Hello,

We sell workshop equipment to small garages and farm shops in North America. We want a floor-standing parts washer: a tank with a lid, and an electric pump that runs cleaner over greasy parts and back into the tank. Customers use high-flash solvent or water-based cleaner. We expect to sell 4,000 a year. It is a low-priced product, so cost matters a great deal.

We sell by tank size, and this one is for the 40 US gallon class (151 L to the rim). It should work on 75 L or more, with the work surface clear of the liquid. That surface must take a 35 kg casting. Below the tank we need room for 25 kg of supplies, and a 250 mm tall pail must fit under the drain. Our drain fittings are G3/8.

It stands with its back to a wall, in a space of 1,250 x 600 mm, under cupboards 1,600 mm above the floor. The lid must open fully there. The rim should be 750 to 1,000 mm high. Two people carry it in, so 50 kg empty is the limit. It must not tip when someone leans on the edge of the empty tank with 500 N.

The user needs both hands free, so the stream must stay where it is pointed. We want at least 8 L/min. The lid should lift with 50 N or less and stay up if knocked. If the cleaner catches fire, the lid must shut without anyone touching it.

Power is 120 V, 60 Hz from a 15 A outlet. The switch must be within the user's reach, and nothing live may be exposed to the cleaner.

The maker is a sheet-metal fabricator. It has no press that could draw anything near the size of the tank, and assembly is by hand with ordinary tools.

Regards

# The design

**What the stand has to hold**

I plan for a fill of 91 L, which weighs 893 N as water. With 400 N on the work surface, 300 N stored below and about 430 N of washer, the floor sees some 2,020 N. That is 500 N a leg, or 1,000 N on each of two legs if the floor is uneven. The other governing cases are a hand on the open lid, a hand on the spout, and fire.

**A tank without a drawing press**

The tank could be one blank folded up on four sides, or a wrapper with separate ends. I choose the wrapper: back, floor and front in one piece of 1.2 mm steel DC01, 516 mm wide and 1,100 mm long, with its rims turned in. The two end panels sit 22 mm inside the wrapper's ends. Their flanges face outward, so the seam welds can be reached. The recess also shelters the electrical box under the lid's overhang. It costs volume, which the check returns to.

**Keeping mains and cleaner apart**

A pump under the tank needs a joint below the liquid, and a leak there can empty the tank. A submerged pump with a magnet rotor has no shaft seal, so I put it inside, in a drawn housing on the end panel.

Its lead could go over the rim, but a cable there would hold the lid open in a fire. It goes through a window in the end panel instead. The fill stands 168 mm deep (91 L over 514 x 1,054 mm). The window's sill is 37 mm above that, and the lowest stud holes about 27 mm. One 3 mm sponge gasket seals the window, the studs and the rim of the switch box. Collars on the studs stop its squeeze at 2 mm. The switch faces the user's side.

Cleaner enters the housing through a foam pad behind a grille. The lowest grille hole is 58 mm above the floor, so grit can settle below it. The pad's cover lifts out upwards without tools.

**Working with both hands**

A rigid spout on a swivel would aim in one plane only. A stay-put gooseneck bends every way and holds by friction. Lifting its nozzle with 10 N, 430 mm from the riser, gives 4.3 Nm. A 2 mm bracket takes this into the housing, so the hose elbow doesn't hang on its hose.

**A surface above the liquid**

The work shelf is a 700 x 472 mm tray of 1.5 mm steel, laid upside down on two ledges. Its plate is about 20 mm above the full level. Four hat-section ribs cross it underneath, the outer two 30 mm in from its free ends. With 400 N shared between two of them, each sees 200 N x 472 mm / 4 = 23.6 Nm. Rib and shelf strip together have a modulus near 400 mm³, so the stress is about 60 MPa, or 120 MPa if one rib takes it all. DC01 yields at 140 MPa or more. A small drawn basket on the shelf holds loose parts.

**A lid that stays up, except in a fire**

Hinged on a short side, the lid would stand nearly 2,000 mm high. Hinged along the back it reaches 1,395 mm, and because it stops at 75 degrees it never swings behind its hinge.

A loose prop must be set by hand and can be knocked out. I use a folding stay of two 3 mm steel bars, 242 and 80 mm between pins. They straighten at 75 degrees, and a spring pulls the knee 12 degrees past centre onto a stop. The lid's weight then presses it the same way. Pulling a tail on the shorter bar releases it.

The stay's upper pin lies in an open jaw on the lid, tied back by a fusible link that melts at 74 °C. When the link parts, the pin slides out and the lid falls. At mid-length the stay would fold over the work, where a part could prop the lid. Beside the plain end wall it clears the shelf by more than 50 mm, and turned-up ends on the ledges keep the shelf there.

**Legs from one tool**

A welded frame would need its own jig. Four identical folded angles of 1.5 mm steel, with 77 mm faces, need one press tool. Six M6 screws hold each leg: four to a bracket under the tank and two to the lower shelf. At 5 Nm a screw clamps with about 4.2 kN (5 Nm / (0.2 x 6 mm)). At a friction of 0.15, four hold 2.5 kN against the 1,000 N case. On each back leg, one of the four also holds a folded bracket that reaches to the wall.

**Forming 4,000 a year**

Large panels are laser cut and folded, which needs no tools of their own. Legs, brackets and ledges run at 8,000 to 16,000 a year and are stamped. They are symmetrical, so one shape fits every corner or both sides. Housing, basket and filter cover are drawn with generous radii and pierced afterwards. The drain boss and nozzle are turned, and the switch box is moulded. The mild-steel sheet parts are powder coated, after any welding. The fusible link goes on later, because the oven would melt it.

**Bought in**

Pump, gooseneck, elbow, rocker switch, gland, strain relief, cord with moulded plug, fusible link, drain valve and fasteners are catalogue types. The stay pins are bought to our grip lengths.

**Putting it together**

Boss, brackets, ledges, hinge leaf and ends are welded to the wrapper, which is leak tested and coated. The drain valve goes in, and the legs, lower shelf and wall brackets are bolted on. The pump housing is built and wired on the bench, lowered into the tank and nutted from outside. Filter, shelf, basket and gooseneck follow. Last, the lid is hung with its stay, the hinge pin is pushed through and its end headed, and the stay's lower pin is clipped.

**Check against the brief**

- Tank class: met. The tank holds 151 L to the rim, 40 gallons. With its floor 16 mm higher it would hold 143 L, 37.7 gallons.
- Working fill: met, 91 L below the work surface.
- Cleaners: open. Coating, seals, foam and pump must be soaked in the solvents and water-based cleaners that the buyer names.
- 35 kg casting: met over the ribs and at the shelf's free ends. Without a rib the edge there would yield at about 110 N in mid-span (140 MPa x 95 mm³ x 4 / 472 mm). With one it takes about 470 N (140 MPa x 400 mm³ x 4 / 472 mm). Between the ribs it isn't shown: the stress in up to 190 mm of drilled 1.5 mm plate, under a casting's foot, must be worked out before release.
- 25 kg below: met at the edges, even if it all stands at one long edge in mid-length. With a 27 mm skirt that edge would yield at about 150 N (140 MPa x 240 mm³ x 4 / 906 mm). The skirts are 42 mm deep, for at least 500 mm³ (245 N x 906 mm / 4 / 500 mm³ = 111 MPa). The sag of the unribbed middle is to be tested, once its stress has been calculated.
- Pail: met, 263 mm under the drain valve. Through an open boss a 12 L pail would fill in under a minute, too fast to put a plug back, so a G3/8 ball valve shuts the drain.
- Drain thread: met, G3/8.
- Space: met, 1,130 x 540 mm without the cord, and 1,395 mm high when open. The rim is at 878 mm.
- Mass: met, about 44 kg.
- Leaning: met. The long rims overhang the feet by 43 mm and the shut lid's front edge by 62 mm, so tipping the empty washer takes over 1,400 N straight down (430 N x 215 mm / 62 mm). With the lid open and the washer loose, a push of roughly 55 N at its top would lean it on the wall, and a pull of about 78 N would tip it onto the user (430 N x 252 mm / 1,395 mm, as the open lid shifts the weight 37 mm back). So brackets tie the back legs to the wall, with screws that the user chooses to suit it.
- Flow: to be tested, estimated at 10 L/min. The gooseneck's hold is also to be tested.
- Lid force: met, about 40 N (half of 7.9 kg).
- Knocks on the lid: missed, by the sum below; to be tested with the new jaw.
- Closing in a fire: to be tested with low parts on the shelf, missed with tall ones. A part over 92 mm high, or 77 mm under the lid's stiffener, holds the lid open. So does a spout left bent up above the rim. The lid must become a hood that rises from its hinge by 15 degrees at most, to stay clear of the wall when open, with a mark for the tallest part it covers. The gooseneck must yield to it, and the lifting force is to be worked out.
- Electrical: met for supply (30 W at 120 V, from a 15 A outlet) and reach (the switch is about 330 mm behind the lid's front edge). The cord relies on ground-fault protection at the outlet, which the buyer has yet to confirm. Live parts are in a closed box or sealed inside the pump; the seals are to be tested.
- Cost: not costed; pieces, tools and labour need prices before release.

Pulling the locked lid down with 100 N loads the stay with about 480 N (100 N x 538 mm / 123 mm, plus 45 N from the lid). Nearly all of it reaches the fusible link, which is rated to 200 N, so a careless pull can part it. The jaw must be turned until the link gets under 200 N of it. The lid's weight alone must still free the pin and give the link the 15 N it needs to part; both are to be tested, as only 19 N is left before friction (45 N x 200 / 480). The floor is flat and bellies under its fill, so the last cleaner must be wiped out. The feet have no levelling screws. Both points stay open until the buyer has been asked.

**A lid that can fall too soon or not at all**

The model that follows has neither the hood, nor a gooseneck that yields to it, nor the turned jaw. All three hold up its release.

design.py (build123d, millimetres) builds the pieces and their assembly, and ends with product, the parts list, where each made piece names the folder of its shop programs. Its other words: bodies: what moves as one, the first standing still; joins: how the copies of a body hold; joints: a tree, each at 0 in the pose drawn; holds_by: the pair that keeps a setting, or hand, or load; stops: copies that meet at the end of a range; loops: pins that close a linkage; springs: their two ends; order: each copy with the way it comes from, and how far; show: about six seconds of the product at work; comes_out: pulls right out; slack: loose by nature, but captive; carries: the load of its use; yearly: how many are made in a year; spec: the ratings, loads, sizes and flows of such a product; harnesses: wires and cables with their ends, holds and runs, cut to length; fills: oil, gas, sand, potting or vacuum in a vessel, not drawn. Part 1 of 2:

FILE: design.py
"""40-gallon parts washer. The hinge is at -x, the user at +x and the pump at +y."""
from math import acos, atan2, degrees, radians, tan

from build123d import *

LENGTH, DEPTH, HEIGHT = 1130, 540, 879
THIN, SHEET, TANK_T, LEG_T, PLATE, STAY_T = 0.8, 1, 1.2, 1.5, 2, 3  # gauges
M4_HOLE, M6_HOLE, WASHER_T, PLAIN_WASHER_T = 4.5, 7, 0.5, 0.8

# Tank
TANK_L, TANK_W, TANK_H, RECESS, LEG_H = 1100, 516, 281, 22, 594
RIM, BACK_RIM, RIM_LIP = 16, 50, 8  # turned inward and down; the front rim is the higher one and carries the lid
INNER_X, INNER_Y = TANK_W / 2 - TANK_T, TANK_L / 2 - RECESS - TANK_T
PANEL_Z = LEG_H + TANK_H / 2
DRAIN_Y, BOSS_D, BOSS_H, SPIGOT_D = 350, 30, 14, 22
VALVE_L, VALVE_BORE, BALL_Z, BALL_R, STEM_OUT, LEVER_L = 34, 8, 13, 7, 15, 20  # drain valve, from the boss down
G38, G_PITCH = 16.66, 1.337  # ISO 228 G3/8 threads of drain and spout
LEDGE_Z, LEDGE_L, LEDGE_W, LEDGE_H, LEDGE_STOP = 770, 860, 50, 30, 10  # the ledges also stiffen the long walls
WORK_L, WORK_W, WORK_H, WORK_Y = 700, 472, 15, -75  # work shelf
WORK_RIB, WORK_RIBS = (26, 12, 12, 460, TANK_T), (-320, -120, 120, 320)  # its ribs: width, height, flange, length and gauge; and their places
BASKET = (150, 220, 65, 25, THIN)  # width, length, depth, corner radius and gauge
BASKET_FLANGE, BASKET_AT = 7, (-120, -290)
BASKET_SLOT, BASKET_SLOTS = (90, 4), GridLocations(0, 30, 1, 6).local_locations
DIMPLE_D, DIMPLE_H, DIMPLES = 14, 3 * THIN, GridLocations(96, 184, 2, 2).local_locations  # the basket's feet

# Stand
STAND_W, STAND_L, LEG_W, LEG_R, FOOT = 430, 990, 77, 3, 12
TOP_SCREWS, TOP_SCREW_Z, SHELF_SCREW, SHELF_SCREW_Z, SLOT_L = (22, 62), 572, 42, 269, 14
SHELF_Z, SHELF_H = 283, 42
BRACKET_W, BRACKET_H, BRACKET_REACH = 72, 34, 35

# Lid and piano hinge
HINGE_L, KNUCKLE_L, KNUCKLE_R, KNUCKLE_GAP, LEAF_W, CURL = 1000, 25, 2.7, 0.8, 20, 300
WIRE_D, WIRE_HEAD, WIRE_CHAMFER = 3, (4.5, 1.2), 0.5  # hinge pin
HINGE = Vector(-TANK_W / 2 - KNUCKLE_R, 0, HEIGHT - TANK_T - KNUCKLE_R)
WALL_X, WALL_W, WALL_FLANGE, WALL_HOLE = HINGE.X - KNUCKLE_R, 24, 32, 20  # the wall, and its bracket's width, flange and screw hole
LID_BACK, LID_FRONT, SKIRT, RETURN = 2 - TANK_W / 2, HINGE.X - KNUCKLE_R + DEPTH, 27, 8
GRIP_L = 960  # the front skirt's return, where the hand lifts
RIB_X, RIB_L, RIB_W, RIB_H, RIB_FLANGE = 12, 1030, 54, 15, 15  # lid stiffener

# Stay, on the plain end wall and clear of the work shelf. With the lid 75 degrees open, a spring snaps its knee past centre.
# Its head pin lies in an open jaw on the lid, tied back by the fusible link: when that melts, the pin slides out and the lid falls.
POST_W, POST_H, POST_FLANGE, POST_L, POST_EYE = 40, 22, 20, 60, 15
STAY_X, STAY_Z, HEAD_X, ARM_L, LINK_L, EYE_R, PAST_CENTRE = -135, 830, 34, 242, 80, 11, 12
STOP_BACK, TAIL_L, TAIL_R = 26, 80, 9  # the link's tail carries the stop pin, and is pulled to release the knee
LUG_H, LUG_FOOT, STAY_R, JAW_W = 20, 28, 2, 7
FUSE_L, FUSE_W, FUSE_LAP, FUSE_T = 44, 16, 20, 0.5  # fusible link: hole centres, width, soldered lap and leaf
SPRING_D, SPRING_WIRE, SPRING_BACK, ANCHOR_L, ANCHOR_NECK = 11, 1.2, 140, 22, 19
PIN_D, PIN_HOLE, PIN_HEAD, PIN_GRIP, GROOVE_D, SPACER_D, SPACER_T = 6, 6.4, 10, 8.2, 4, 18, 1.6
HEAD_GRIP = PIN_GRIP + 2 * FUSE_T + SPACER_T
STOP = Vector(-STOP_BACK, EYE_R + PIN_D / 2).rotate(Axis.Z, -PAST_CENTRE)  # on the link; it lands on the arm's edge
GAP = PIN_GRIP - 2 * STAY_T  # a washer, and play for the paint

# Pump module, in its own frame: x across, y up, z from the end panel into the tank
MODULE_X, MODULE_Z = -110, 746
HOUSING = HOUSING_W, HOUSING_H, HOUSING_D, HOUSING_R, _ = 170, 252, 75, 25, SHEET
BOX_L, BOX_W, BOX_D, BOX_Y, BOX_WALL, EAR_T, DRAFT = 104, 48, 36, 80, 2, 2.5, 1  # switch box
BOX_EARS, PORT_Z, WINDOW = [(59, 17), (-59, -17)], 18, (136, 52)
SWITCH_CUT, BEZEL, ROCK = (22, 30), (25, 33), 20  # standard two-pole rocker
RELIEF_D, RELIEF_FLATS, CORD_D = 15.9, 14, 7.8  # 5/8 inch double-D hole for the strain relief of 18/3 cord
GLAND_D, GLAND_THREAD, GLAND_FLATS, GLAND_NUT = 16, 8, 19, 5  # M16 x 1.5 gland of the pump's lead
PORT_WALL = BOX_WALL + 0.5  # wall, seat and draft
BOX_FIXINGS = [(-x, BOX_Y + y) for x, y in BOX_EARS]
MOUNTS = [(x, BOX_Y + y) for y in (33, -33) for x in (-60, 0, 60)]  # above and below the window
GASKET, GASKET_T, GASKET_GAP, COLLAR_D = (160, 82, 20), 3, 2, 8  # a collar on each stud sets the gasket's squeeze
EARTH, LEAD_HOLE = (-30, BOX_Y + 12), (-18, BOX_Y - 8)
RINGS_Z, RING_T = 3.7, 0.8  # the earth terminals lie between two nuts
PUMP_X, PUMP_Y, PUMP_W, PUMP_H, PUMP_D = -20, -105, 70, 80, 52
STRAP_UP, STRAP_W, STRAP_PITCH, STRAP_DRAW = 50, 20, 94, 0.5
STUDS = [(PUMP_X + s * STRAP_PITCH / 2, PUMP_Y + STRAP_UP) for s in (-1, 1)]
OUTLET_UP, OUTLET_Z, TAIL_D, BARB_D, BORE = 11, 38, 13, 14, 8  # tails for half-inch hose
OUTLET_Y = PUMP_Y + OUTLET_UP
HOSE_X, HOSE_L, HOSE_BORE, HOSE_D, CLIP_D = 16.5, 67, 12.7, 19, 18.2
ELBOW_OUT, ELBOW_UP, ELBOW_THREAD, ELBOW_BORE, NUT_FLATS, LOCK_NUT = 30, 11, 19, 10, 22, 5
SPOUT_THREAD, SPOUT_WASHER, SPOUT_SEAL = 8, (10, 14.5, 2), 1.6  # the spout's nut tightens on its flat washer, well short of the elbow's nut
SEAT_W, SEAT_PITCH, SEAT_UP = 50, 34, 16
COVER_W, COVER_Z, COVER_EAR, COVER_R, COVER_SCREW = HOUSING_W - 0.4, HOUSING_D + 0.2, (30, 20), 0.5, 12
FILTER_Y, PAD_W, PAD_T, PAD_ROOM, FILTER_FLANGE = -56, 90.5, 10, 9, 11
FILTER = (92, 92, PAD_ROOM + THIN, 10, THIN)
GRILLE_D, GRILLE_PITCH, GRILLE_N = 7, 11, 7
GRILLE = GridLocations(GRILLE_PITCH, GRILLE_PITCH, GRILLE_N, GRILLE_N).local_locations
LIP_W, LIP_L, LIP_H, PLAY = 40, 8, 2.5, 0.5  # lanced lips that hold the filter cover
LIP_ROOT = FILTER[0] / 2 + FILTER_FLANGE + 2 * SHEET
LIPS = [Pos(0, FILTER_Y) * Rot(Z=a) * Pos(0, LIP_L / 2 - LIP_ROOT - play) for a, play in ((-90, PLAY), (0, 0), (90, PLAY))]
NECK_D, NECK_BORE, NECK_NUT, NECK_RISE, NECK_REACH, NECK_TIP, NECK_DIP, NECK_R = 15, 11, 16, 140, 370, 30, 30, 60  # gooseneck
NOZZLE_D, NOZZLE_TIP, NOZZLE_L, NOZZLE_CONE, NOZZLE_BORE = 18, 11, 42, 18, 8
NOZZLE_THREAD, NOZZLE_TAPPED, NOZZLE_DRILLED = 14, 16, 19  # M14 x 1

# Cord, tied in a hank. Each strand, from the plug on: its place round the tie, its lean, and the length and way of the loop behind it
TIE, TIE_W, STRAND_R = Pos(-231, 582, 502) * Rot(Z=-25), 3, 7
STRANDS = [(216, 2, 230, [(-14, -20, 55), (-6, -6, 95), (6, 16, 65)]),
           (72, -16, 265, [(10, 24, -60), (40, 14, -108), (36, -10, -66)]),
           (0, 4, 235, [(30, 12, 60), (8, 26, 98), (-18, 20, 58)]),
           (144, -4, 330, [(-2, 2, -90), (26, -14, -140), (46, -26, -100)]),
           (288, -2, 368, [(2, -4, 90), (20, -14, 200), (40, -12, 295)])]
PLUG = TIE * Pos(-1, -8, -164) * Rot(Y=167) * Rot(Z=20)

UP = (Align.CENTER, Align.CENTER, Align.MIN)
DOWN = (Align.CENTER, Align.CENTER, Align.MAX)


def fold(plane, points, t, length, r=None):
    """A length of bent sheet of gauge t and inside radius r. The metal lies left of the line through the points."""
    face = [Vector(p) for p in points]
    n = [(b - a).normalized().rotate(Axis.Z, 90) for a, b in zip(face, face[1:])]
    back = [p + (a + b) * t / (1 + a.dot(b)) for p, a, b in zip(face, n[:1] + n, n + n[-1:])]
    with BuildPart() as part:
        with BuildSketch(plane) as section:
            Polygon(*face, *back[::-1], align=None)
            for a, b, *corners in zip(n, n[1:], face[1:], back[1:]):
                for corner, more in zip(corners, (t, 0) if a.cross(b).Z > 0 else (0, t)):
                    fillet(section.vertices().sort_by_distance(corner)[0], (r or t) + more)
        extrude(amount=length / 2, both=True)
    return part.part


def tray(width, length, height, t, r):
    """A panel with four edges folded up."""
    with BuildPart() as part:
        for plane, a, b in ((Plane.XZ, width / 2, length), (Plane.YZ, length / 2, width)):
            add(fold(plane, [(-a, height), (-a, 0), (a, 0), (a, height)], t, b - 2 * (r + t), r))
    return part.part


def hat(width, height, flange, length, t):
    """A hat section that lies on its crown."""
    a, z = width / 2, height - t
    return fold(Plane.XZ, [(-a - flange, z), (-a, z), (-a, 0), (a, 0), (a, z), (a + flange, z)], t, length)


def pan(width, length, depth, corner, t, flange=0, feet=()):
    """A drawn pan, with radii of four gauges and dimples for feet."""
    with BuildPart() as part:
        with BuildSketch():
            RectangleRounded(width, length, corner)
        extrude(amount=depth)
        with BuildSketch(Plane.XY.offset(depth)):
            RectangleRounded(width + 2 * flange, length + 2 * flange, corner + flange)
        extrude(amount=-t)
        with BuildSketch(Plane.XY.offset(t)):
            RectangleRounded(width - 2 * t, length - 2 * t, corner - t)
        extrude(amount=depth, mode=Mode.SUBTRACT)
        for level, r in ((1, 4 * t), (0, 5 * t)):
            fillet(part.faces().filter_by(Plane.XY).sort_by(Axis.Z)[level].edges(), r)
            if flange:
                fillet(part.faces().filter_by(Plane.XY).sort_by(Axis.Z)[-1 - level].inner_wires()[0].edges(), r)
        for foot in feet:
            for z, mode in ((0, Mode.ADD), (t, Mode.SUBTRACT)):
                with Locations(foot * Pos(Z=z)):
                    Cone(DIMPLE_D / 2, DIMPLE_D / 2 + 1.5 * DIMPLE_H, DIMPLE_H, align=DOWN, mode=mode)
    return part.part


def turned(*points):
    """A round piece from its (radius, z) outline."""
    with BuildPart() as part:
        with BuildSketch(Plane.XZ):
            Polygon(*points, align=None)
        revolve(axis=Axis.Z)
    return part.part


def ring(bore, outside, height):
    return turned((bore / 2, 0), (outside / 2, 0), (outside / 2, height), (bore / 2, height))


# ---- Tank

def make_wrapper():
    a, front, r = TANK_W / 2, HEIGHT - TANK_T - LEG_H, 2
    walls = [(-a, TANK_H), (-a, 0), (a, 0), (a, front)]
    b, f, bend = BACK_RIM - a, a - RIM, r + TANK_T
    with BuildPart() as part:
        add(fold(Plane.XZ, [(b - bend, TANK_H), *walls, (f + bend, front)], TANK_T, TANK_L, r))
        add(fold(Plane.XZ, [(b, TANK_H - RIM_LIP), (b, TANK_H), *walls, (f, front), (f, front - RIM_LIP)], TANK_T, 2 * (INNER_Y - r), r))
        with Locations((0, DRAIN_Y)):
            Hole(SPIGOT_D / 2)  # a close fit, which centres the drain boss for its weld
    return part.part


def make_end_panel():
    return tray(2 * INNER_X, TANK_H - 2 * TANK_T, RECESS + TANK_T, TANK_T, 0.8)


def make_window_panel():
    with BuildPart() as part:
        add(make_end_panel())
        with BuildSketch(Pos(-MODULE_X, MODULE_Z - PANEL_Z)):
            with Locations((0, BOX_Y)):
                RectangleRounded(*WINDOW, 3)
            with Locations(MOUNTS):
                Circle(M4_HOLE / 2)
        extrude(amount=TANK_T, mode=Mode.SUBTRACT)
    return part.part


def make_ledge():
    """Its turned-up ends keep the work shelf from under the stay."""
    a, bend = LEDGE_L / 2, 2 * LEG_T
    with BuildPart() as part:
        add(fold(Plane.YZ, [(0, LEDGE_H), (0, 0), (LEDGE_W, 0)], LEG_T, LEDGE_L - bend))
        with Locations((0, LEDGE_W / 2 + bend)):
            add(fold(Plane.XZ, [(-a, -LEDGE_STOP), (-a, 0), (a, 0), (a, -LEDGE_STOP)], LEG_T, LEDGE_W - 2 * bend))
    return part.part


def make_drain_boss():
    r = BOSS_D / 2
    return turned((G38 / 2, -TANK_T), (SPIGOT_D / 2, -TANK_T), (SPIGOT_D / 2, 0), (r, 0), (r, BOSS_H - 0.5), (r - 0.5, BOSS_H), (G38 / 2, BOSS_H))


def make_work_shelf():
    with BuildPart() as part:
        add(tray(WORK_W, WORK_L, WORK_H, LEG_T, LEG_T))
        with GridLocations(50, 60, 7, 10):  # drain holes
            Hole(3)
    return part.part


def make_shelf_rib():
    return hat(*WORK_RIB)


def make_basket():
    with BuildPart() as part:
        add(pan(*BASKET, BASKET_FLANGE, DIMPLES))
        with BuildSketch(), Locations(BASKET_SLOTS):
            SlotOverall(*BASKET_SLOT)
        extrude(amount=THIN, mode=Mode.SUBTRACT)
    return part.part


# ---- Stand

def make_leg():
    """It lies on one face, with its corner along x and its foot at x = 0."""
    bend, heel, top = 2 * LEG_T, LEG_R + LEG_T + 2, LEG_H - 2 * PLATE
    with BuildPart() as foot:
        with Locations((0, (heel + LEG_W) / 2)):
            add(fold(Plane.XZ, [(0, FOOT), (0, 0), (FOOT, 0)], LEG_T, LEG_W - heel))
        chamfer(foot.edges().filter_by(Axis.X).group_by(Axis.Z)[-1], FOOT - bend - 1)
    with BuildPart() as slots:
        with BuildSketch(), Locations((SHELF_SCREW_Z, SHELF_SCREW), *[(TOP_SCREW_Z, y) for y in TOP_SCREWS]):
            SlotOverall(SLOT_L, M6_HOLE, rotation=90)
        extrude(amount=LEG_T)
    with BuildPart() as part:
        add(fold(Plane.YZ.offset((top + bend) / 2), [(0, LEG_W), (0, 0), (LEG_W, 0)], LEG_T, top - bend, LEG_R))
        for feature, mode in ((foot.part, Mode.ADD), (slots.part, Mode.SUBTRACT)):
            add([feature, feature.mirror(Plane((0, 0, 0), z_dir=(0, 1, -1)))], mode=mode)
    return part.part


def make_leg_bracket():
    """It lies like the leg, with its top at x = 0. Its flanges carry the leg's thrust out to the tank's wall and end panel."""
    bend, heel = 2 * PLATE, 3 * PLATE
    with BuildPart() as part:
        with Locations((0, (heel + BRACKET_W) / 2)):
            add(fold(Plane.XZ, [(BRACKET_H, PLATE), (0, PLATE), (0, -BRACKET_REACH)], PLATE, BRACKET_W - heel))
        with Locations([(LEG_H - TOP_SCREW_Z, y - LEG_T) for y in TOP_SCREWS]):
            Hole(M6_HOLE / 2)
        mirror(about=Plane((0, 0, 0), z_dir=(0, 1, -1)))
        add(fold(Plane.YZ.offset((BRACKET_H + bend) / 2), [(0, heel), (0, 0), (heel, 0)], PLATE, BRACKET_H - bend))
    return part.part


def make_wall_bracket():
    """It shares a screw with a back leg. The wall is at x = 0."""
    reach = TOP_SCREWS[0] - STAND_W / 2 - WALL_X
    with BuildPart() as part:
        add(fold(Plane.XZ, [(0, WALL_FLANGE), (0, 0), (reach + WALL_W / 2, 0)], LEG_T, WALL_W))
        with Locations((reach, 0)):
            Hole(M6_HOLE / 2)
        with Locations(Plane.YZ), Locations((0, WALL_HOLE)):
            Hole(M6_HOLE / 2)
    return part.part


def make_lower_shelf():
    with BuildPart() as part:
        add(tray(STAND_W - 2 * LEG_T, STAND_L - 2 * LEG_T, SHELF_H, TANK_T, 2))
        for plane, span in ((Plane.XZ, STAND_W), (Plane.YZ, STAND_L)):
            with Locations(plane), Locations((0, SHELF_Z - SHELF_SCREW_Z)), GridLocations(span - 2 * SHELF_SCREW, 0, 2, 1):
                Hole(M6_HOLE / 2)
    return part.part


# ---- Lid, hinge and stay

def make_lid():
    """It lies on its top, with the hinge edge at x = 0."""
    a, w, bend = LENGTH / 2, LID_FRONT - LID_BACK, 2 * TANK_T
    ends = [(RETURN - a, SKIRT), (-a, SKIRT), (-a, 0), (a, 0), (a, SKIRT), (a - RETURN, SKIRT)]
    with BuildPart() as part:
        add(fold(Plane.YZ.offset((w - bend) / 2), ends, TANK_T, w - bend))
        add(fold(Plane.XZ, [(0, 0), (w, 0), (w, SKIRT - bend)], TANK_T, LENGTH - 2 * bend))
        add(fold(Plane.XZ, [(0, 0), (w, 0), (w, SKIRT), (w - RETURN, SKIRT)], TANK_T, GRIP_L))
        with Locations((w - TANK_T, 0, SKIRT / 2)), GridLocations(0, LENGTH - TANK_T, 1, 2):  # the end skirts close the corners
            Box(bend, TANK_T, SKIRT - 2 * bend)
    return part.part


def make_stiffener():
    return hat(RIB_W, RIB_H, RIB_FLANGE, RIB_L, TANK_T)


def leaf(side):
    with BuildPart() as knuckle:
        with BuildSketch():
            Rectangle(LEAF_W, KNUCKLE_L - KNUCKLE_GAP, align=(Align.MAX, Align.CENTER))
        extrude(amount=SHEET)
        revolve(knuckle.faces().sort_by(Axis.X)[-1], Axis((0, 0, KNUCKLE_R), (0, -1, 0)), CURL)
    with BuildPart() as part:
        with Locations((-LEAF_W, 0)):
            Box(LEAF_W - KNUCKLE_R - 0.5, HINGE_L, SHEET, align=(Align.MIN, Align.CENTER, Align.MIN))
        with Locations((0, side * KNUCKLE_L / 2)), GridLocations(0, 2 * KNUCKLE_L, 1, HINGE_L // (2 * KNUCKLE_L)):
            add(knuckle.part)
    return part.part


def make_tank_leaf():
    return leaf(-1)


def make_lid_leaf():
    return leaf(1)


def make_hinge_pin():
    with BuildPart() as part:
        Cylinder(WIRE_D / 2, HINGE_L)
        with Locations((0, 0, HINGE_L / 2)):
            Cylinder(WIRE_HEAD[0] / 2, WIRE_HEAD[1], align=UP)
        chamfer(part.edges().sort_by(Axis.Z)[-1], WIRE_CHAMFER)
        mirror(about=Plane.XY)
    return part.part


def make_stay_post():
    with BuildPart() as part:
        add(hat(POST_W, POST_H, POST_FLANGE, POST_L, STAY_T))
        with Locations((0, POST_EYE)):
            Hole(PIN_HOLE / 2)
    return part.part


def make_stay_bracket(drilled=True):
    """One horn has the jaw, the other the stud of the fusible link; between them the flame reaches both faces of the link."""
    with BuildPart() as part:
        add(fold(Plane.YZ, [(0, LUG_H + EYE_R), (0, 0), (LUG_FOOT, 0)], STAY_T, FUSE_L + 2 * EYE_R, STAY_R))
        fillet(part.edges().filter_by(Axis.Y).group_by(Axis.Z)[-1], 4)
        with BuildSketch(Plane.XZ):
            with Locations((-FUSE_L / 2 - EYE_R, LUG_H)):
                SlotOverall(2 * EYE_R + PIN_HOLE, JAW_W)
            with Locations((0, LUG_H + EYE_R)):
                RectangleRounded(FUSE_LAP, 2 * EYE_R + FUSE_W, 4)
        extrude(amount=-STAY_T, mode=Mode.SUBTRACT)
        if drilled:
            with Locations(Plane.XZ), Locations((FUSE_L / 2, LUG_H)):
                Hole(PIN_D / 2)
    return part.part


def make_stay_arm(drilled=True):
    with BuildPart() as part:
        with BuildSketch():
            SlotCenterPoint((ARM_L / 2, 0), (0, 0), 2 * EYE_R)
        extrude(amount=STAY_T)
        with Locations((0, 0), (ARM_L, 0)):
            Hole(PIN_HOLE / 2)
        if drilled:
            with Locations((ARM_L - SPRING_BACK, 0)):
                Hole(PIN_D / 2)
    return part.part


def make_stay_link(drilled=True):
    with BuildPart() as part:
        with BuildSketch():
            SlotCenterPoint((LINK_L / 2, 0), (0, 0), 2 * EYE_R)
            SlotCenterPoint(STOP.normalized() * TAIL_L / 2, (0, 0), 2 * TAIL_R)
        extrude(amount=STAY_T)
        with Locations((LINK_L, 0)):
            Hole(PIN_HOLE / 2)
        if drilled:
            with Locations(STOP):
                Hole(PIN_D / 2)
            with Locations((0, 0, STAY_T)):  # nothing stands out of this face, which slides past the bracket in a fire
                CounterSinkHole(PIN_HOLE / 2, PIN_HEAD / 2, counter_sink_angle=90)
    return part.part


def make_stay_spring():
    return ring(SPRING_D - 2 * SPRING_WIRE, SPRING_D, SPRING_L)


# ---- Pump module

BACK_HOLES = [*[(p, 4) for p in (*STUDS, *MOUNTS, *BOX_FIXINGS, EARTH)], (LEAD_HOLE, GLAND_D + 0.3)]
RELIEF_HOLE = Circle(RELIEF_D / 2) & Rectangle(RELIEF_D + 1, RELIEF_FLATS)
SEAT_SCREWS = [(OUTLET_Y + ELBOW_UP + SEAT_UP, OUTLET_Z + s * SEAT_PITCH / 2) for s in (-1, 1)]
SIDE_HOLES = [(1, (OUTLET_Y, OUTLET_Z), BARB_D + 0.5), *[(1, p, M4_HOLE) for p in SEAT_SCREWS],
              *[(s, (0, COVER_Z + SHEET - COVER_SCREW), 3.2) for s in (-1, 1)]]


def make_housing():
    with BuildPart() as part:
        add(pan(*HOUSING))
        for at, d in BACK_HOLES:
            with Locations(at):
                Hole(d / 2)
        for side, at, d in SIDE_HOLES:
            with Locations(Plane.YZ.offset(side * HOUSING_W / 2)), Locations(at):
                Hole(d / 2, 2 * SHEET)
    return part.part


def make_gasket():
    """It seals the tank's window and the rim of the switch box on the housing's back. Drawn as cut."""
    with BuildPart() as part:
        with BuildSketch():
            with Locations((0, BOX_Y)):
                RectangleRounded(*GASKET)
                RectangleRounded(BOX_L - 3 * BOX_WALL, BOX_W - 3 * BOX_WALL, 3, mode=Mode.SUBTRACT)
            with Locations(MOUNTS + BOX_FIXINGS):
                Circle(COLLAR_D / 2, mode=Mode.SUBTRACT)
        extrude(amount=GASKET_T)
    return part.part


def make_housing_cover():
    a, (ear_w, ear_l), k = COVER_W / 2 + COVER_R, COVER_EAR, SHEET / 2 * tan(radians(22.5))
    with BuildPart() as lip:
        with BuildSketch(Plane.YZ), Locations((-LIP_L / 2, 0)):
            Polygon((-k, 0), (k, 0), (LIP_H + k, LIP_H), (LIP_L - 0.8, LIP_H), (LIP_L - 0.8, LIP_H + SHEET), (LIP_H - k, LIP_H + SHEET), (-k, SHEET), align=None)
        extrude(amount=LIP_W / 2 - 0.05, both=True)
    with BuildPart() as part:
        with BuildSketch():
            RectangleRounded(COVER_W, HOUSING_H, HOUSING_R)
        extrude(amount=SHEET)
        add(fold(Plane.XZ, [(-a, SHEET - ear_l), (-a, 0), (a, 0), (a, SHEET - ear_l)], SHEET, ear_w, COVER_R))
        with Locations(Plane.YZ), Locations((0, SHEET - COVER_SCREW)):
            Hole(M4_HOLE / 2)
        with Locations((0, FILTER_Y)), Locations(GRILLE):
            Hole(GRILLE_D / 2)
        with Locations(LIPS):
            Box(LIP_W, LIP_L, SHEET, align=UP, mode=Mode.SUBTRACT)
            add(lip.part)
    return part.part


def make_filter_cover():
    with BuildPart() as part:
        add(pan(*FILTER, flange=FILTER_FLANGE))
        with Locations(GRILLE):
            Hole(GRILLE_D / 2)
    return part.part


def make_filter_pad():
    """Drawn as cut; its cover squeezes it."""
    with BuildPart() as part:
        with BuildSketch():
            RectangleRounded(PAD_W, PAD_W, 10)
        extrude(amount=PAD_T)
    return part.part


def make_pump_strap():
    """It has play in the pump's groove, and its feet stand off the housing, so that the nuts draw it tight."""
    with BuildPart() as part:
        add(hat(PUMP_W + 2 * PLAY, PUMP_D - STRAP_DRAW, 20, STRAP_W - 2 * PLAY, SHEET))
        with GridLocations(STRAP_PITCH, 0, 2, 1):
            Hole(M4_HOLE / 2)
    return part.part


def make_hose():
    """Drawn as cut; fitted, it swells over the barbs and necks under the clips"""
    return ring(HOSE_BORE, HOSE_D, HOSE_L)


def make_elbow_seat():
    with BuildPart() as part:
        add(fold(Plane.XZ, [(0, SEAT_UP + 8), (0, 0), (ELBOW_OUT + 16, 0)], PLATE, SEAT_W))
        fillet(part.edges().filter_by(Axis.Z).group_by(Axis.X)[-1], 12)
        with Locations((ELBOW_OUT, 0)):
            Hole(17 / 2)
        with Locations(Plane.YZ), Locations((0, SEAT_UP)), GridLocations(SEAT_PITCH, 0, 2, 1):
            Hole(M4_HOLE / 2)
    return part.part


def make_nozzle():
    r, thread, core, bore = NOZZLE_D / 2, NOZZLE_THREAD / 2, NOZZLE_THREAD / 2 - 0.5, NOZZLE_BORE / 2
    return turned((thread, 0), (r - 0.5, 0), (r, 0.5), (r, NOZZLE_L - NOZZLE_CONE), (NOZZLE_TIP / 2, NOZZLE_L), (bore, NOZZLE_L),
                  (bore, NOZZLE_DRILLED + (core - bore) * tan(radians(20))), (core, NOZZLE_DRILLED), (core, NOZZLE_TAPPED), (thread, NOZZLE_TAPPED))


# The end faces of the switch box, with z outward
CORD_PORT, SWITCH_PORT = [Rot(Z=a) * Pos(BOX_L / 2, 0, PORT_Z) * Rot(Y=90) for a in (0, 180)]


def box_form(inset):
    with BuildPart() as part:
        with BuildSketch():
            Rectangle(BOX_L - 2 * inset, BOX_W - 2 * inset)
        extrude(amount=BOX_D - inset, taper=DRAFT)
        fillet(part.edges().filter_by_position(Axis.Z, 1, BOX_D), 4 - inset)
    return part.part


def make_switch_box():
    with BuildPart() as part:
        add(box_form(0))
        with Locations(CORD_PORT, SWITCH_PORT):  # square seats, formed by the slides
            Box(*BEZEL, 1, align=DOWN)
        with BuildSketch(), Locations([(x - 7 * x / abs(x), y) for x, y in BOX_EARS]):
            SlotOverall(26, 12)
        extrude(amount=EAR_T)
        add(box_form(BOX_WALL), mode=Mode.SUBTRACT)
        with Locations(BOX_EARS):
            Hole(M4_HOLE / 2)
        with BuildSketch(CORD_PORT):
            add(RELIEF_HOLE)
        extrude(amount=-2 * BOX_WALL, mode=Mode.SUBTRACT)
        with Locations(SWITCH_PORT):
            Box(*SWITCH_CUT, 4 * BOX_WALL, mode=Mode.SUBTRACT)
    return part.part


# ---- Bought parts

def make_screw(d, length, head, height):
    with BuildPart() as part:
        Cylinder(head / 2, height, align=UP)
        fillet(part.edges().sort_by(Axis.Z)[-1], 0.7 * height)
        Cylinder(d / 2, length, align=DOWN)
        with Locations(Pos(Z=height), Pos(Z=height) * Rot(Z=90)):  # cross recess
            Box(d, d / 5, height, mode=Mode.SUBTRACT)
    return part.part


def make_nut(d, flats, height):
    with BuildPart() as part:
        with BuildSketch():
            RegularPolygon(flats / 2, 6, major_radius=False)
            Circle(d / 2, mode=Mode.SUBTRACT)
        extrude(amount=height)
    return part.part


def make_stay_pin(grip, sunk=False):
    r, head, groove = PIN_D / 2, PIN_HEAD / 2, GROOVE_D / 2
    start = [(0, 0), (head, 0), (r, head - r)] if sunk else [(0, -2), (head, -2), (head, 0), (r, 0)]
    return turned(*start, (r, grip), (groove, grip), (groove, grip + 0.75), (r, grip + 0.75), (r, grip + 2.5), (0, grip + 2.5))


def make_anchor_pin():
    with BuildPart() as part:
        Cylinder(PIN_D / 2, ANCHOR_L, align=UP)
        with Locations((0, 0, ANCHOR_NECK)):
            Torus(PIN_D / 2, (PIN_D - GROOVE_D) / 2, mode=Mode.SUBTRACT)
    return part.part


def make_fusible_link():
    """Two bronze leaves, lapped and soldered with an alloy that melts at 74 C."""
    with BuildPart() as part:
        for place in (Pos(FUSE_L / 2, 0), Pos(-FUSE_L / 2, 0, FUSE_T) * Rot(Z=180)):
            with BuildSketch(place):
                Rectangle((FUSE_L + FUSE_LAP) / 2, FUSE_W, align=(Align.MAX, Align.CENTER))
                Circle(FUSE_W / 2)
                Circle(PIN_HOLE / 2, mode=Mode.SUBTRACT)
            extrude(amount=FUSE_T)
    return part.part


def make_stay_clip():
    with BuildPart() as part:
        add(ring(GROOVE_D, 9, 0.7))
        Box(5, 3.3, 2, align=(Align.MIN, Align.CENTER, Align.CENTER), mode=Mode.SUBTRACT)
    return part.part


TAP = Pos(Z=BALL_Z) * Rot(Y=90)  # the drain valve's ball, with z out along its stem


def make_drain_valve():
    r, bore, socket = G38 / 2, VALVE_BORE / 2, VALVE_L - 10
    with BuildPart() as part:
        add(turned((bore, -12), (r, -12), (r, 2), (11.7, 2), (11.7, 0), (13, 0), (13, 4), (10.5, 4), (10.5, socket), (bore, socket)))
        with Locations((0, 0, socket)):
            add(make_nut(G38, NUT_FLATS, 10))
        with Locations(TAP):
            Cylinder(5, STEM_OUT, align=UP)
            Cylinder(3.1, STEM_OUT, align=UP, mode=Mode.SUBTRACT)
            Sphere(BALL_R, mode=Mode.SUBTRACT)
    return part.part


def make_valve_lever():
    """With its stem and ball, drawn shut."""
    with BuildPart() as part:
        Sphere(BALL_R - 0.1)
        Cylinder(3, STEM_OUT + 2, align=UP)
        Cylinder(VALVE_BORE / 2, 2 * BALL_R, rotation=(90, 0, 0), mode=Mode.SUBTRACT)
        with BuildSketch(Plane.XY.offset(STEM_OUT + 1)):
            SlotCenterPoint((0, LEVER_L / 2 - 2), (0, 0), 8)
        extrude(amount=2)
    return part.part


def hose_tail(length):
    r = TAIL_D / 2
    return turned((0, 0), (r, 0), (r, length - 5), (BARB_D / 2, length - 5), (r - 0.5, length), (0, length))


ROTOR = Pos(0, 4, PUMP_D / 2) * Rot(X=-90)  # the floor of the pump's chamber


def make_pump():
    with BuildPart() as part:
        for y, height, waist in ((0, STRAP_UP - STRAP_W / 2, 0), (0, PUMP_H, SHEET), (PUMP_H, STRAP_UP + STRAP_W / 2 - PUMP_H, 0)):
            with BuildSketch(Plane.XZ.offset(-y)), Locations((0, PUMP_D / 2)):
                RectangleRounded(PUMP_W - 2 * waist, PUMP_D - 2 * waist, 8)
            extrude(amount=-height)
        with Locations(Plane.YZ), Locations((OUTLET_UP, OUTLET_Z - SHEET)):
            add(hose_tail(PUMP_W / 2 + 22))
            Cylinder(BORE / 2, PUMP_W, align=UP, mode=Mode.SUBTRACT)
        with Locations(ROTOR):  # intake, chamber and rotor bore
            add(turned((0, -4), (7, -4), (7, 0), (19, 0), (19, 14), (8.1, 14), (8.1, 46), (0, 46)), mode=Mode.SUBTRACT)
    return part.part


def make_impeller():
    with BuildPart() as part:
        add(turned((0, 6), (3, 6), (3, 14), (8, 14), (8, 45.8), (0, 45.8)))
        with Locations((0, 0, 0.2)), PolarLocations(9.5, 3):
            Box(15, 1.5, 10, align=UP)
    return part.part


def make_hose_clip():
    with BuildPart() as part:
        add(ring(CLIP_D, CLIP_D + 1.4, 7))
        with Locations((-CLIP_D / 2 - 1.8, 0)):
            Box(3, 6, 7, align=UP)
    return part.part


def make_elbow():
    with BuildPart() as part:
        Box(NUT_FLATS, NUT_FLATS, 2 * ELBOW_UP)
        Cylinder(G38 / 2, ELBOW_UP + ELBOW_THREAD, align=UP)
        add(hose_tail(ELBOW_OUT + 30), rotation=(0, -90, 0))
        with Locations(Pos(), Rot(Y=-90)):
            Cylinder(ELBOW_BORE / 2, ELBOW_OUT + 30, align=UP, mode=Mode.SUBTRACT)
        Box(11, 11, 11, mode=Mode.SUBTRACT)
    return part.part


def ferrule():
    """The gooseneck's end, which is captive in its nut."""
    r, bore = NECK_D / 2, NECK_BORE / 2
    return turned((bore, 0), (r, 0), (r, -8), (r + 1.5, -8), (r + 1.5, -11), (bore, -11))


def make_gooseneck_nut():
    with BuildPart() as part:
        with Locations((0, 0, -SPOUT_THREAD)):
            add(make_nut(NECK_BORE, NUT_FLATS, SPOUT_THREAD + NECK_NUT))
            Cylinder(G38 / 2, SPOUT_THREAD + SPOUT_SEAL, align=UP, mode=Mode.SUBTRACT)
        with Locations((0, 0, NECK_NUT)):
            add(ferrule(), mode=Mode.SUBTRACT)
    return part.part


NECK_END = Pos(0, -NECK_REACH, NECK_RISE) * Rot(X=90 + NECK_DIP) * Pos(Z=NECK_TIP)


def make_gooseneck():
    with BuildPart() as part:
        with BuildLine():
            FilletPolyline((0, 0, 0), (0, 0, NECK_RISE), (0, -NECK_REACH, NECK_RISE), NECK_END.position, radius=NECK_R)
        with BuildSketch():
            Circle(NECK_D / 2)
            Circle(NECK_BORE / 2, mode=Mode.SUBTRACT)
        sweep()
        add(ferrule())
        with Locations(NECK_END):
            add(ring(NECK_BORE, NOZZLE_THREAD, NOZZLE_THREAD))
    return part.part


def make_gland():
    r, bore = GLAND_D / 2, CORD_D / 2
    with BuildPart() as part:
        add(turned((bore, -GLAND_THREAD), (r, -GLAND_THREAD), (r, 17), (r - 2, 20), (bore, 20)))
        for z, height in ((0, 4), (7, 8)):
            with Locations((0, 0, z)):
                add(make_nut(CORD_D, GLAND_FLATS, height))
    return part.part


def make_strain_relief():
    r, wall = RELIEF_D / 2, PORT_WALL
    with BuildPart() as part:
        add(turned((CORD_D / 2, 5), (r + 0.5, 5), (r + 1, 0), (r, 0), (r, -wall), (r + 0.5, -wall), (r - 1, -7), (CORD_D / 2, -7)))
        with GridLocations(0, RELIEF_FLATS + 4, 1, 2):  # flats, against turning
            Box(RELIEF_D, 4, 7, align=DOWN, mode=Mode.SUBTRACT)
    return part.part


TABS = [(x, y) for y in (6, -6) for x in (-5.5, 5.5)]  # 6.3 tabs: live and neutral in, live and neutral out


def make_switch():
    with BuildPart() as part:
        Box(*BEZEL, 2, align=UP)
        Box(*[size - 0.3 for size in SWITCH_CUT], 18, align=DOWN)
        with BuildSketch(Plane.YZ), Locations((0, -PORT_WALL)):  # snap barbs
            Trapezoid(SWITCH_CUT[1] + 1, 5, 80, rotation=180, align=(Align.CENTER, Align.MIN))
        extrude(amount=5, both=True)
        Box(19, 25, 12, mode=Mode.SUBTRACT)
        with Locations((0, 0, -18)), Locations(TABS):
            Box(6.3, 0.8, 8, align=DOWN)
    return part.part


def make_rocker():
    with BuildPart() as part:
        with BuildSketch(Plane.YZ):
            Polygon((-11, -3), (11, -3), (11, 5), (0, 3.5), (-11, 5), align=None)
        extrude(amount=9.45, both=True)
    return part.part


def make_cord_tie():
    with BuildPart() as part:
        with BuildSketch(), PolarLocations(STRAND_R, len(STRANDS)):
            Circle(CORD_D / 2 + 0.8)
            Circle(CORD_D / 2, mode=Mode.SUBTRACT)
        extrude(amount=TIE_W)
    return part.part


def make_plug():
    with BuildPart() as part:
        for z, w, h in ((14, 16, 14), (24, 24, 19), (46, 26, 21)):
            with BuildSketch(Plane.XY.offset(z)):
                RectangleRounded(w, h, 5)
        loft(ruled=True)
        Cylinder(5, 14, align=UP)
        with Locations([(0, 0, z) for z in (1, 5.5, 10)]):  # ribs of the bend guard
            Cylinder(6.2, 2.5, align=UP)
    return part.part


def make_plug_pins():
    """NEMA 5-15P"""
    with BuildPart() as part:
        with Locations((0, -5.5)), GridLocations(12.7, 0, 2, 1):
            Box(1.5, 6.35, 17, align=UP)
        with Locations(Plane.YZ), Locations((-5.5, 12)):
            Hole(1.6)
        with Locations((0, 6.4)):
            Cylinder(4.75 / 2, 21, align=UP)
        fillet(part.edges().sort_by(Axis.Z)[-1], 2)
    return part.part


# ---- Places

def included(a, b, c):
    """The angle between the sides a and b of a triangle."""
    return degrees(acos((a * a + b * b - c * c) / (2 * a * b)))


def slope(v):
    return degrees(atan2(v.Z, v.X))


def at(place, *point):
    return (place * Pos(*point)).position


def way(place):
    return place.z_axis.direction

FLIP = Rot(X=180)
STAY_Y = POST_H + GAP - INNER_Y
STAY_FOOT, STAY_HEAD = Vector(STAY_X, STAY_Y, STAY_Z), Vector(HEAD_X, STAY_Y, HEIGHT - TANK_T - RIB_H - LUG_H)
SPAN = STAY_HEAD - STAY_FOOT
ARM = Pos(STAY_FOOT) * Rot(X=-90) * Rot(Z=included(SPAN.length, ARM_L, LINK_L) - slope(SPAN))
FOLDED = 180 - included(ARM_L, LINK_L, SPAN.length)
LINK = ARM * Pos(ARM_L, 0, STAY_T + GAP) * Rot(Z=-FOLDED)
FOOT_PIN, KNEE_PIN, HEAD_PIN = ARM * Pos(Z=-STAY_T - GAP), ARM * Pos(ARM_L, 0, PIN_GRIP) * FLIP, LINK * Pos(LINK_L, 0)
STAY_WASHERS = [*[p * Pos(Z=STAY_T) for p in (FOOT_PIN, KNEE_PIN, HEAD_PIN)], HEAD_PIN * Pos(Z=HEAD_GRIP - SPACER_T)]
STAY_CLIPS = [FOOT_PIN * Pos(Z=PIN_GRIP), KNEE_PIN * Pos(Z=PIN_GRIP), HEAD_PIN * Pos(Z=HEAD_GRIP)]
LUG = Pos(at(HEAD_PIN, 0, 0, STAY_T + GAP)) * Pos(-FUSE_L / 2, 0, LUG_H) * Rot(Y=180)
FUSE = LUG * Pos(0, STAY_T, LUG_H) * Rot(X=-90)
FUSE_STUD = FUSE * Pos(FUSE_L / 2, 0)
ANCHORS = [ARM * Pos(ARM_L - SPRING_BACK, 0, PIN_GRIP) * FLIP, LINK * Pos(STOP) * Pos(Z=STAY_T) * FLIP]
HOOKS = [at(p, 0, 0, ANCHOR_NECK) for p in ANCHORS]
SPRING_L = (HOOKS[1] - HOOKS[0]).length + GROOVE_D + SPRING_WIRE
SPRING = Pos((HOOKS[0] + HOOKS[1]) / 2) * Rot(Y=90 - slope(HOOKS[1] - HOOKS[0])) * Pos(Z=-SPRING_L / 2)

# Corners of the stand, with x and y along the leg's faces, and its screws, with z outward
CORNERS = [Pos(x * STAND_W / 2, y * STAND_L / 2) * Rot(Z=90 * i) for i, (x, y) in enumerate([(-1, -1), (1, -1), (1, 1), (-1, 1)])]
BOLTS = [(c * face, LEG_T + t) for s, z, t in [*[(s, TOP_SCREW_Z, PLATE) for s in TOP_SCREWS], (SHELF_SCREW, SHELF_SCREW_Z, TANK_T)]
         for c in CORNERS for face in (Pos(s, 0, z) * Rot(X=90), Pos(0, s, z) * Rot(Y=-90))]
for n in (0, 7):  # these two hold the wall brackets as well
    BOLTS[n] = (BOLTS[n][0] * Pos(Z=LEG_T), BOLTS[n][1] + LEG_T)
DRAIN = Pos(0, DRAIN_Y, LEG_H) * FLIP
VALVE = DRAIN * Pos(Z=BOSS_H)
END = Pos(0, -INNER_Y, PANEL_Z) * Rot(X=90)
MODULE = Pos(MODULE_X, INNER_Y - GASKET_GAP, MODULE_Z) * Rot(X=90)
PUMP = MODULE * Pos(PUMP_X, PUMP_Y, SHEET)
HOSE = MODULE * Pos(HOSE_X, OUTLET_Y, OUTLET_Z) * Rot(Y=90)
ELBOW = Pos(at(MODULE, HOUSING_W / 2 + ELBOW_OUT, OUTLET_Y, OUTLET_Z))
SPOUT = ELBOW * Pos(Z=ELBOW_UP + ELBOW_THREAD)
NECK = SPOUT * Pos(Z=NECK_NUT)
PAD = MODULE * Pos(0, FILTER_Y, COVER_Z + SHEET)
BOX = MODULE * Pos(0, BOX_Y, -GASKET_GAP) * Rot(Y=180)
SWITCH, CORD_RELIEF, GLAND = BOX * SWITCH_PORT, BOX * CORD_PORT, MODULE * Pos(*LEAD_HOLE, SHEET)
[EARTH_STUD], MOUNT_STUDS, BOX_STUDS = [[MODULE * Pos(*p) * FLIP for p in points] for points in ([EARTH], MOUNTS, BOX_FIXINGS)]
EARS = [p * Pos(Z=GASKET_GAP + EAR_T) for p in BOX_STUDS]
SCREWS = [MODULE * Pos(HOUSING_W / 2 + PLATE, *p) * Rot(Y=90) for p in SEAT_SCREWS]
# M4 nuts of elbow seat, switch box, pump strap, earth stud and mounting
NUT_SEATS = [*[p * Pos(Z=-PLATE - SHEET) * FLIP for p in SCREWS], *[p * Pos(Z=PLAIN_WASHER_T) for p in EARS],
             *[MODULE * Pos(*p, 2 * SHEET + STRAP_DRAW) for p in STUDS], EARTH_STUD, EARTH_STUD * Pos(Z=RINGS_Z + 2 * RING_T),
             *[p * Pos(Z=GASKET_GAP + TANK_T) for p in MOUNT_STUDS]]

if __name__ == "__main__":
    leg, bracket, ledge, rib, anchor = make_leg(), make_leg_bracket(), make_ledge(), make_shelf_rib(), make_anchor_pin()
    wall_bracket = make_wall_bracket()
    screw6, washer6, nut6 = make_screw(6, 12, 12, 4.6), ring(6.4, 12, WASHER_T), make_nut(6, 10, 5.2)
    screw4, washer4, nut4 = make_screw(4, 10, 8, 3.1), ring(4.3, 8, WASHER_T), make_nut(4, 7, 3.2)
    clip, hose_clip, tapper = make_stay_clip(), make_hose_clip(), make_screw(4.2, 9.5, 8, 3.5)
    assembly = Compound(children=[
        Pos(Z=LEG_H) * make_wrapper(),  # Tank wrapper-1
        END * make_end_panel(),  # End panel-1
        Rot(Z=180) * END * make_window_panel(),  # Window panel-1
        *[Pos(s * INNER_X, 0, LEDGE_Z) * Rot(Z=-90 * s) * FLIP * ledge for s in (-1, 1)],  # Ledge
        DRAIN * make_drain_boss(),  # Drain boss-1
        DRAIN * Pos(Z=BOSS_H + 1) * Torus(9.75, 1.25),  # Drain O-ring-1
        VALVE * make_drain_valve(),  # Drain valve-1
        VALVE * TAP * make_valve_lever(),  # Valve lever-1
        Pos(0, WORK_Y, LEDGE_Z + WORK_H) * FLIP * make_work_shelf(),  # Work shelf-1
        *[Pos(0, WORK_Y + y, LEDGE_Z + WORK_H - LEG_T - WORK_RIB[1]) * Rot(Z=90) * rib for y in WORK_RIBS],  # Shelf rib
        Pos(*BASKET_AT, LEDGE_Z + WORK_H + DIMPLE_H) * make_basket(),  # Basket-1
        *[c * Pos(LEG_T, LEG_T, LEG_H) * Rot(Y=90) * bracket for c in CORNERS],  # Leg bracket
        *[Pos(WALL_X, s * STAND_L / 2, TOP_SCREW_Z) * Rot(X=-90 * s) * wall_bracket for s in (-1, 1)],  # Wall bracket
        *[c * Rot(Z=-90) * Rot(Y=-90) * leg for c in CORNERS],  # Leg
        Pos(Z=SHELF_Z) * FLIP * make_lower_shelf(),  # Lower shelf-1
        *[p * screw6 for p, grip in BOLTS],  # Stand screw
        *[p * Pos(Z=-grip) * FLIP * washer6 for p, grip in BOLTS],  # Spring washer
        *[p * Pos(Z=-grip - WASHER_T) * FLIP * nut6 for p, grip in BOLTS],  # Stand nut
        Pos(LID_BACK, 0, HEIGHT) * FLIP * make_lid(),  # Lid-1
        Pos(RIB_X, 0, HEIGHT - TANK_T - RIB_H) * make_stiffener(),  # Lid stiffener-1
        Pos(HINGE) * Rot(Y=-90) * Pos(Z=-KNUCKLE_R) * make_tank_leaf(),  # Tank hinge leaf-1
        Pos(HINGE) * Rot(Y=180) * Pos(Z=-KNUCKLE_R) * make_lid_leaf(),  # Lid hinge leaf-1
        Pos(HINGE) * Rot(X=90) * make_hinge_pin(),  # Hinge pin-1
        Pos(STAY_FOOT) * Pos(0, -GAP, -POST_EYE) * Rot(X=90) * make_stay_post(),  # Stay post-1
        LUG * make_stay_bracket(),  # Stay bracket-1
        ARM * make_stay_arm(),  # Stay arm-1
        LINK * make_stay_link(),  # Stay link-1
        FOOT_PIN * make_stay_pin(PIN_GRIP),  # Stay pin-1
        KNEE_PIN * make_stay_pin(PIN_GRIP, sunk=True),  # Knee pin-1
        HEAD_PIN * make_stay_pin(HEAD_GRIP),  # Head pin-1
        *[p * ring(PIN_HOLE, SPACER_D, SPACER_T) for p in STAY_WASHERS],  # Stay washer
        *[p * clip for p in STAY_CLIPS],  # Stay clip
        *[p * anchor for p in ANCHORS],  # Anchor pin
        SPRING * make_stay_spring(),  # Stay spring-1
        FUSE * make_fusible_link(),  # Fusible link-1
        FUSE_STUD * Pos(Z=-STAY_T) * ring(0, 6, 12),  # Link stud-1
        FUSE_STUD * Pos(Z=FUSE_T) * washer6,  # Spring washer-25
        FUSE_STUD * Pos(Z=FUSE_T + WASHER_T) * nut6,  # Link nut-1
        MODULE * make_housing(),  # Pump housing-1
        MODULE * Pos(Z=COVER_Z) * make_housing_cover(),  # Housing cover-1
        *[MODULE * Pos(s * (COVER_W / 2 + COVER_R + SHEET), 0, COVER_Z + SHEET - COVER_SCREW) * Rot(Y=90 * s) * tapper for s in (-1, 1)],  # Cover screw
        PAD * Pos(Z=(PAD_ROOM - PAD_T) / 2) * make_filter_pad(),  # Filter pad-1
        PAD * Pos(Z=PAD_ROOM + THIN) * FLIP * make_filter_cover(),  # Filter cover-1
        PUMP * make_pump(),  # Pump-1
        PUMP * ROTOR * make_impeller(),  # Impeller-1
        PUMP * Pos(0, STRAP_UP, PUMP_D) * FLIP * make_pump_strap(),  # Pump strap-1
        *[MODULE * Pos(*p) * ring(0, 4, 8) for p in STUDS],  # Strap stud
        *[p * Pos(Z=-SHEET) * ring(0, 4, 10) for p in MOUNT_STUDS],  # Mount stud
        *[p * Pos(Z=-SHEET) * ring(0, 4, 12) for p in BOX_STUDS],  # Box stud
        *[p * ring(4.3, COLLAR_D, GASKET_GAP) for p in MOUNT_STUDS + BOX_STUDS],  # Collar
        MODULE * Pos(Z=-(GASKET_T + GASKET_GAP) / 2) * make_gasket(),  # Gasket-1
        EARTH_STUD * Pos(Z=-SHEET) * ring(0, 4, 12),  # Earth stud-1
        HOSE * make_hose(),  # Hose-1
        *[HOSE * Pos(Z=z) * hose_clip for z in (6, HOSE_L - 20)],  # Hose clip
        ELBOW * make_elbow(),  # Elbow-1
        ELBOW * Pos(-ELBOW_OUT, 0, ELBOW_UP) * make_elbow_seat(),  # Elbow seat-1
        ELBOW * Pos(Z=ELBOW_UP + PLATE) * make_nut(G38, NUT_FLATS, LOCK_NUT),  # Elbow nut-1
        SPOUT * Pos(Z=(SPOUT_SEAL - SPOUT_WASHER[2]) / 2) * ring(*SPOUT_WASHER),  # Spout seal-1
        SPOUT * make_gooseneck_nut(),  # Gooseneck nut-1
        NECK * make_gooseneck(),  # Gooseneck-1
        NECK * NECK_END * make_nozzle(),  # Nozzle-1
        BOX * make_switch_box(),  # Switch box-1
        SWITCH * make_switch(),  # Switch-1
        SWITCH * Rot(X=-ROCK / 2) * make_rocker(),  # Switch rocker-1
        CORD_RELIEF * make_strain_relief(),  # Cord strain relief-1
        GLAND * make_gland(),  # Lead gland-1
        GLAND * Pos(Z=-SHEET) * FLIP * make_nut(GLAND_D, GLAND_FLATS, GLAND_NUT),  # Gland nut-1
        *[p * screw4 for p in SCREWS],  # Module screw
        *[p * ring(4.3, 9, PLAIN_WASHER_T) for p in EARS],  # Plain washer
        *[p * washer4 for p in NUT_SEATS],  # Toothed washer
        *[p * Pos(Z=WASHER_T) * nut4 for p in NUT_SEATS],  # Module nut
        TIE * make_cord_tie(),  # Cord tie-1
        PLUG * make_plug(),  # Mains plug-1
        PLUG * Pos(Z=46) * make_plug_pins(),  # Mains plug pins-1
    ])

X, Y, Z = Vector(1, 0, 0), Vector(0, 1, 0), Vector(0, 0, 1)
BLUE = "#2058e6 paint"
PUMP_UNIT = "submersible magnet-drive pump 120 V 60 Hz 30 W, 19 L/min, solvent rated, with thermal protector and lead"
SWITCH_UNIT = "snap-in rocker switch, two-pole, with neon lamp, 250 V 16 A"
NECK_UNIT = "stay-put flexible metal gooseneck 15 x 550, G3/8 swivel nut, M14x1 tip"
PLUG_UNIT = "moulded mains plug NEMA 5-15P 125 V 15 A"
VALVE_UNIT = "mini ball valve G3/8, male with O-ring groove x female, PTFE seats"


def made(folder, material="steel DC01", finish=BLUE, **more):
    return {"folder": folder, "material": material, "finish": finish, **more}


def bought(name, material, finish, **more):
    return {"bought": name, "material": material, "finish": finish, **more}


def thread(male, d, pitch, start, end, place=Pos()):
    return [{"male": male, "d": d, "pitch": pitch, "from": at(place, 0, 0, start), "to": at(place, 0, 0, end)}]


def copies(name, *numbers):
    return [f"{name}-{n}" for n in numbers]


def put(names, direction, travel, **more):
    return {"put": [names] if isinstance(names, str) else names, "from": direction, "travel": travel, **more}


def lead_in(name, *moves):
    return {"put": [name], "path": moves}


def group(name, first, *steps):
    return {"group": name, "steps": [{"put": first}, *steps]}


def bolt_up(numbers):
    """The stand's screws, washers and nuts, side by side."""
    for side in (X, -X, Y, -Y):
        here = [n for n in numbers if way(BOLTS[n - 1][0]).dot(side) > 0.5]
        yield from (put(copies("Stand screw", *here), side, 80), put(copies("Spring washer", *here), -side, 100), put(copies("Stand nut", *here), -side, 100))


def nut_up(side, *numbers):
    return [put(copies(name, *numbers), side, 15) for name in ("Toothed washer", "Module nut")]


def clip_on(n):
    return put(f"Stay clip-{n}", -STAY_CLIPS[n - 1].x_axis.direction, 15)


def flex(name, kind, end, route, ties, grip, relief, sheath, tabs, ring_z, ring_out, tails):
    """A three-core cable from its far end, through a strain relief or gland, to two tabs of the switch and the earth stud."""
    cores = [(1, "L", "black"), (2, "N", "white"), (3, "PE", "green-yellow")]
    return {"name": name, "after": "Elbow nut-1",
            "ends": {"far": end, "strip": {"by": "strip", "at": at(relief, 0, 0, -sheath), "along": -way(relief)},
                     **{net: {"on": "Switch-1", "by": "spade 6.3", "at": at(SWITCH, *tab, -22), "out": -way(SWITCH)} for net, tab in zip("LN", tabs)},
                     "PE": {"on": "Earth stud-1", "by": "ring M4", "at": at(EARTH_STUD, 0, 0, ring_z), "out": ring_out, "row": Y}},
            "holds": {"grip": {"by": grip, "at": relief.position, "along": way(relief)}, **ties},
            "runs": [["far", *route, "grip", sheath, "strip"], *[["strip", *tail, net] for tail, (n, net, colour) in zip(tails, cores)]],
            "cables": [{"kind": f"3x0.82 {kind} cable", "d": CORD_D, "from": "far", "to": "strip", "cores": [[net, str(n), str(n), colour, 0.5] for n, net, colour in cores]}],
            "wires": [[net, f"strip.{n}", f"{net}.1", f"AWG18 {colour}", 0.5] for n, net, colour in cores]}


BACK_STUDS = ["Earth stud-1", *copies("Box stud", 1, 2), *copies("Mount stud", *range(1, 7))]
TIES, HANK = {}, [168]
for n, (angle, lean, length, points) in enumerate(STRANDS):
    TIES[f"tie{n}"] = {"by": "Cord tie-1", "at": at(TIE * Rot(Z=angle), STRAND_R, 0, TIE_W / 2), "along": way(TIE * Rot(Y=lean))}
    HANK += [f"tie{n}", length, *[at(TIE, *p) for p in points]]

product = {
    "name": "40-gallon parts washer",
    "yearly": 4000,
    "pieces": {
        "Tank wrapper": made("wrapper"), "End panel": made("end_panel"), "Window panel": made("window_panel"), "Ledge": made("ledge"),
        "Drain boss": made("drain_boss", "mild steel S235", threads=thread(False, G38, G_PITCH, -TANK_T, BOSS_H)),
        "Work shelf": made("work_shelf"), "Shelf rib": made("shelf_rib"), "Basket": made("basket"),
        "Leg bracket": made("leg_bracket"), "Leg": made("leg"), "Wall bracket": made("wall_bracket"), "Lower shelf": made("lower_shelf"),
        "Lid": made("lid", "mild steel S235"), "Lid stiffener": made("stiffener"), "Tank hinge leaf": made("tank_leaf"), "Lid hinge leaf": made("lid_leaf"),
        "Hinge pin": made("hinge_pin", "cold-heading steel C10C", "zinc steel", set=True),
        "Stay post": made("stay_post"), "Stay bracket": made("stay_bracket"),
        "Stay arm": made("stay_arm", "mild steel S235"), "Stay link": made("stay_link", "mild steel S235"), "Stay spring": made("stay_spring", "stainless steel 304", "stainless steel"),
        "Gasket": made("gasket", "foam", "black rubber"),  # closed-cell nitrile (NBR) sponge
        "Pump housing": made("housing"), "Housing cover": made("housing_cover"), "Filter cover": made("filter_cover"),
        "Filter pad": made("filter_pad", "foam", "grey foam"), "Pump strap": made("pump_strap", "stainless steel 304", "stainless steel"), "Elbow seat": made("elbow_seat"),
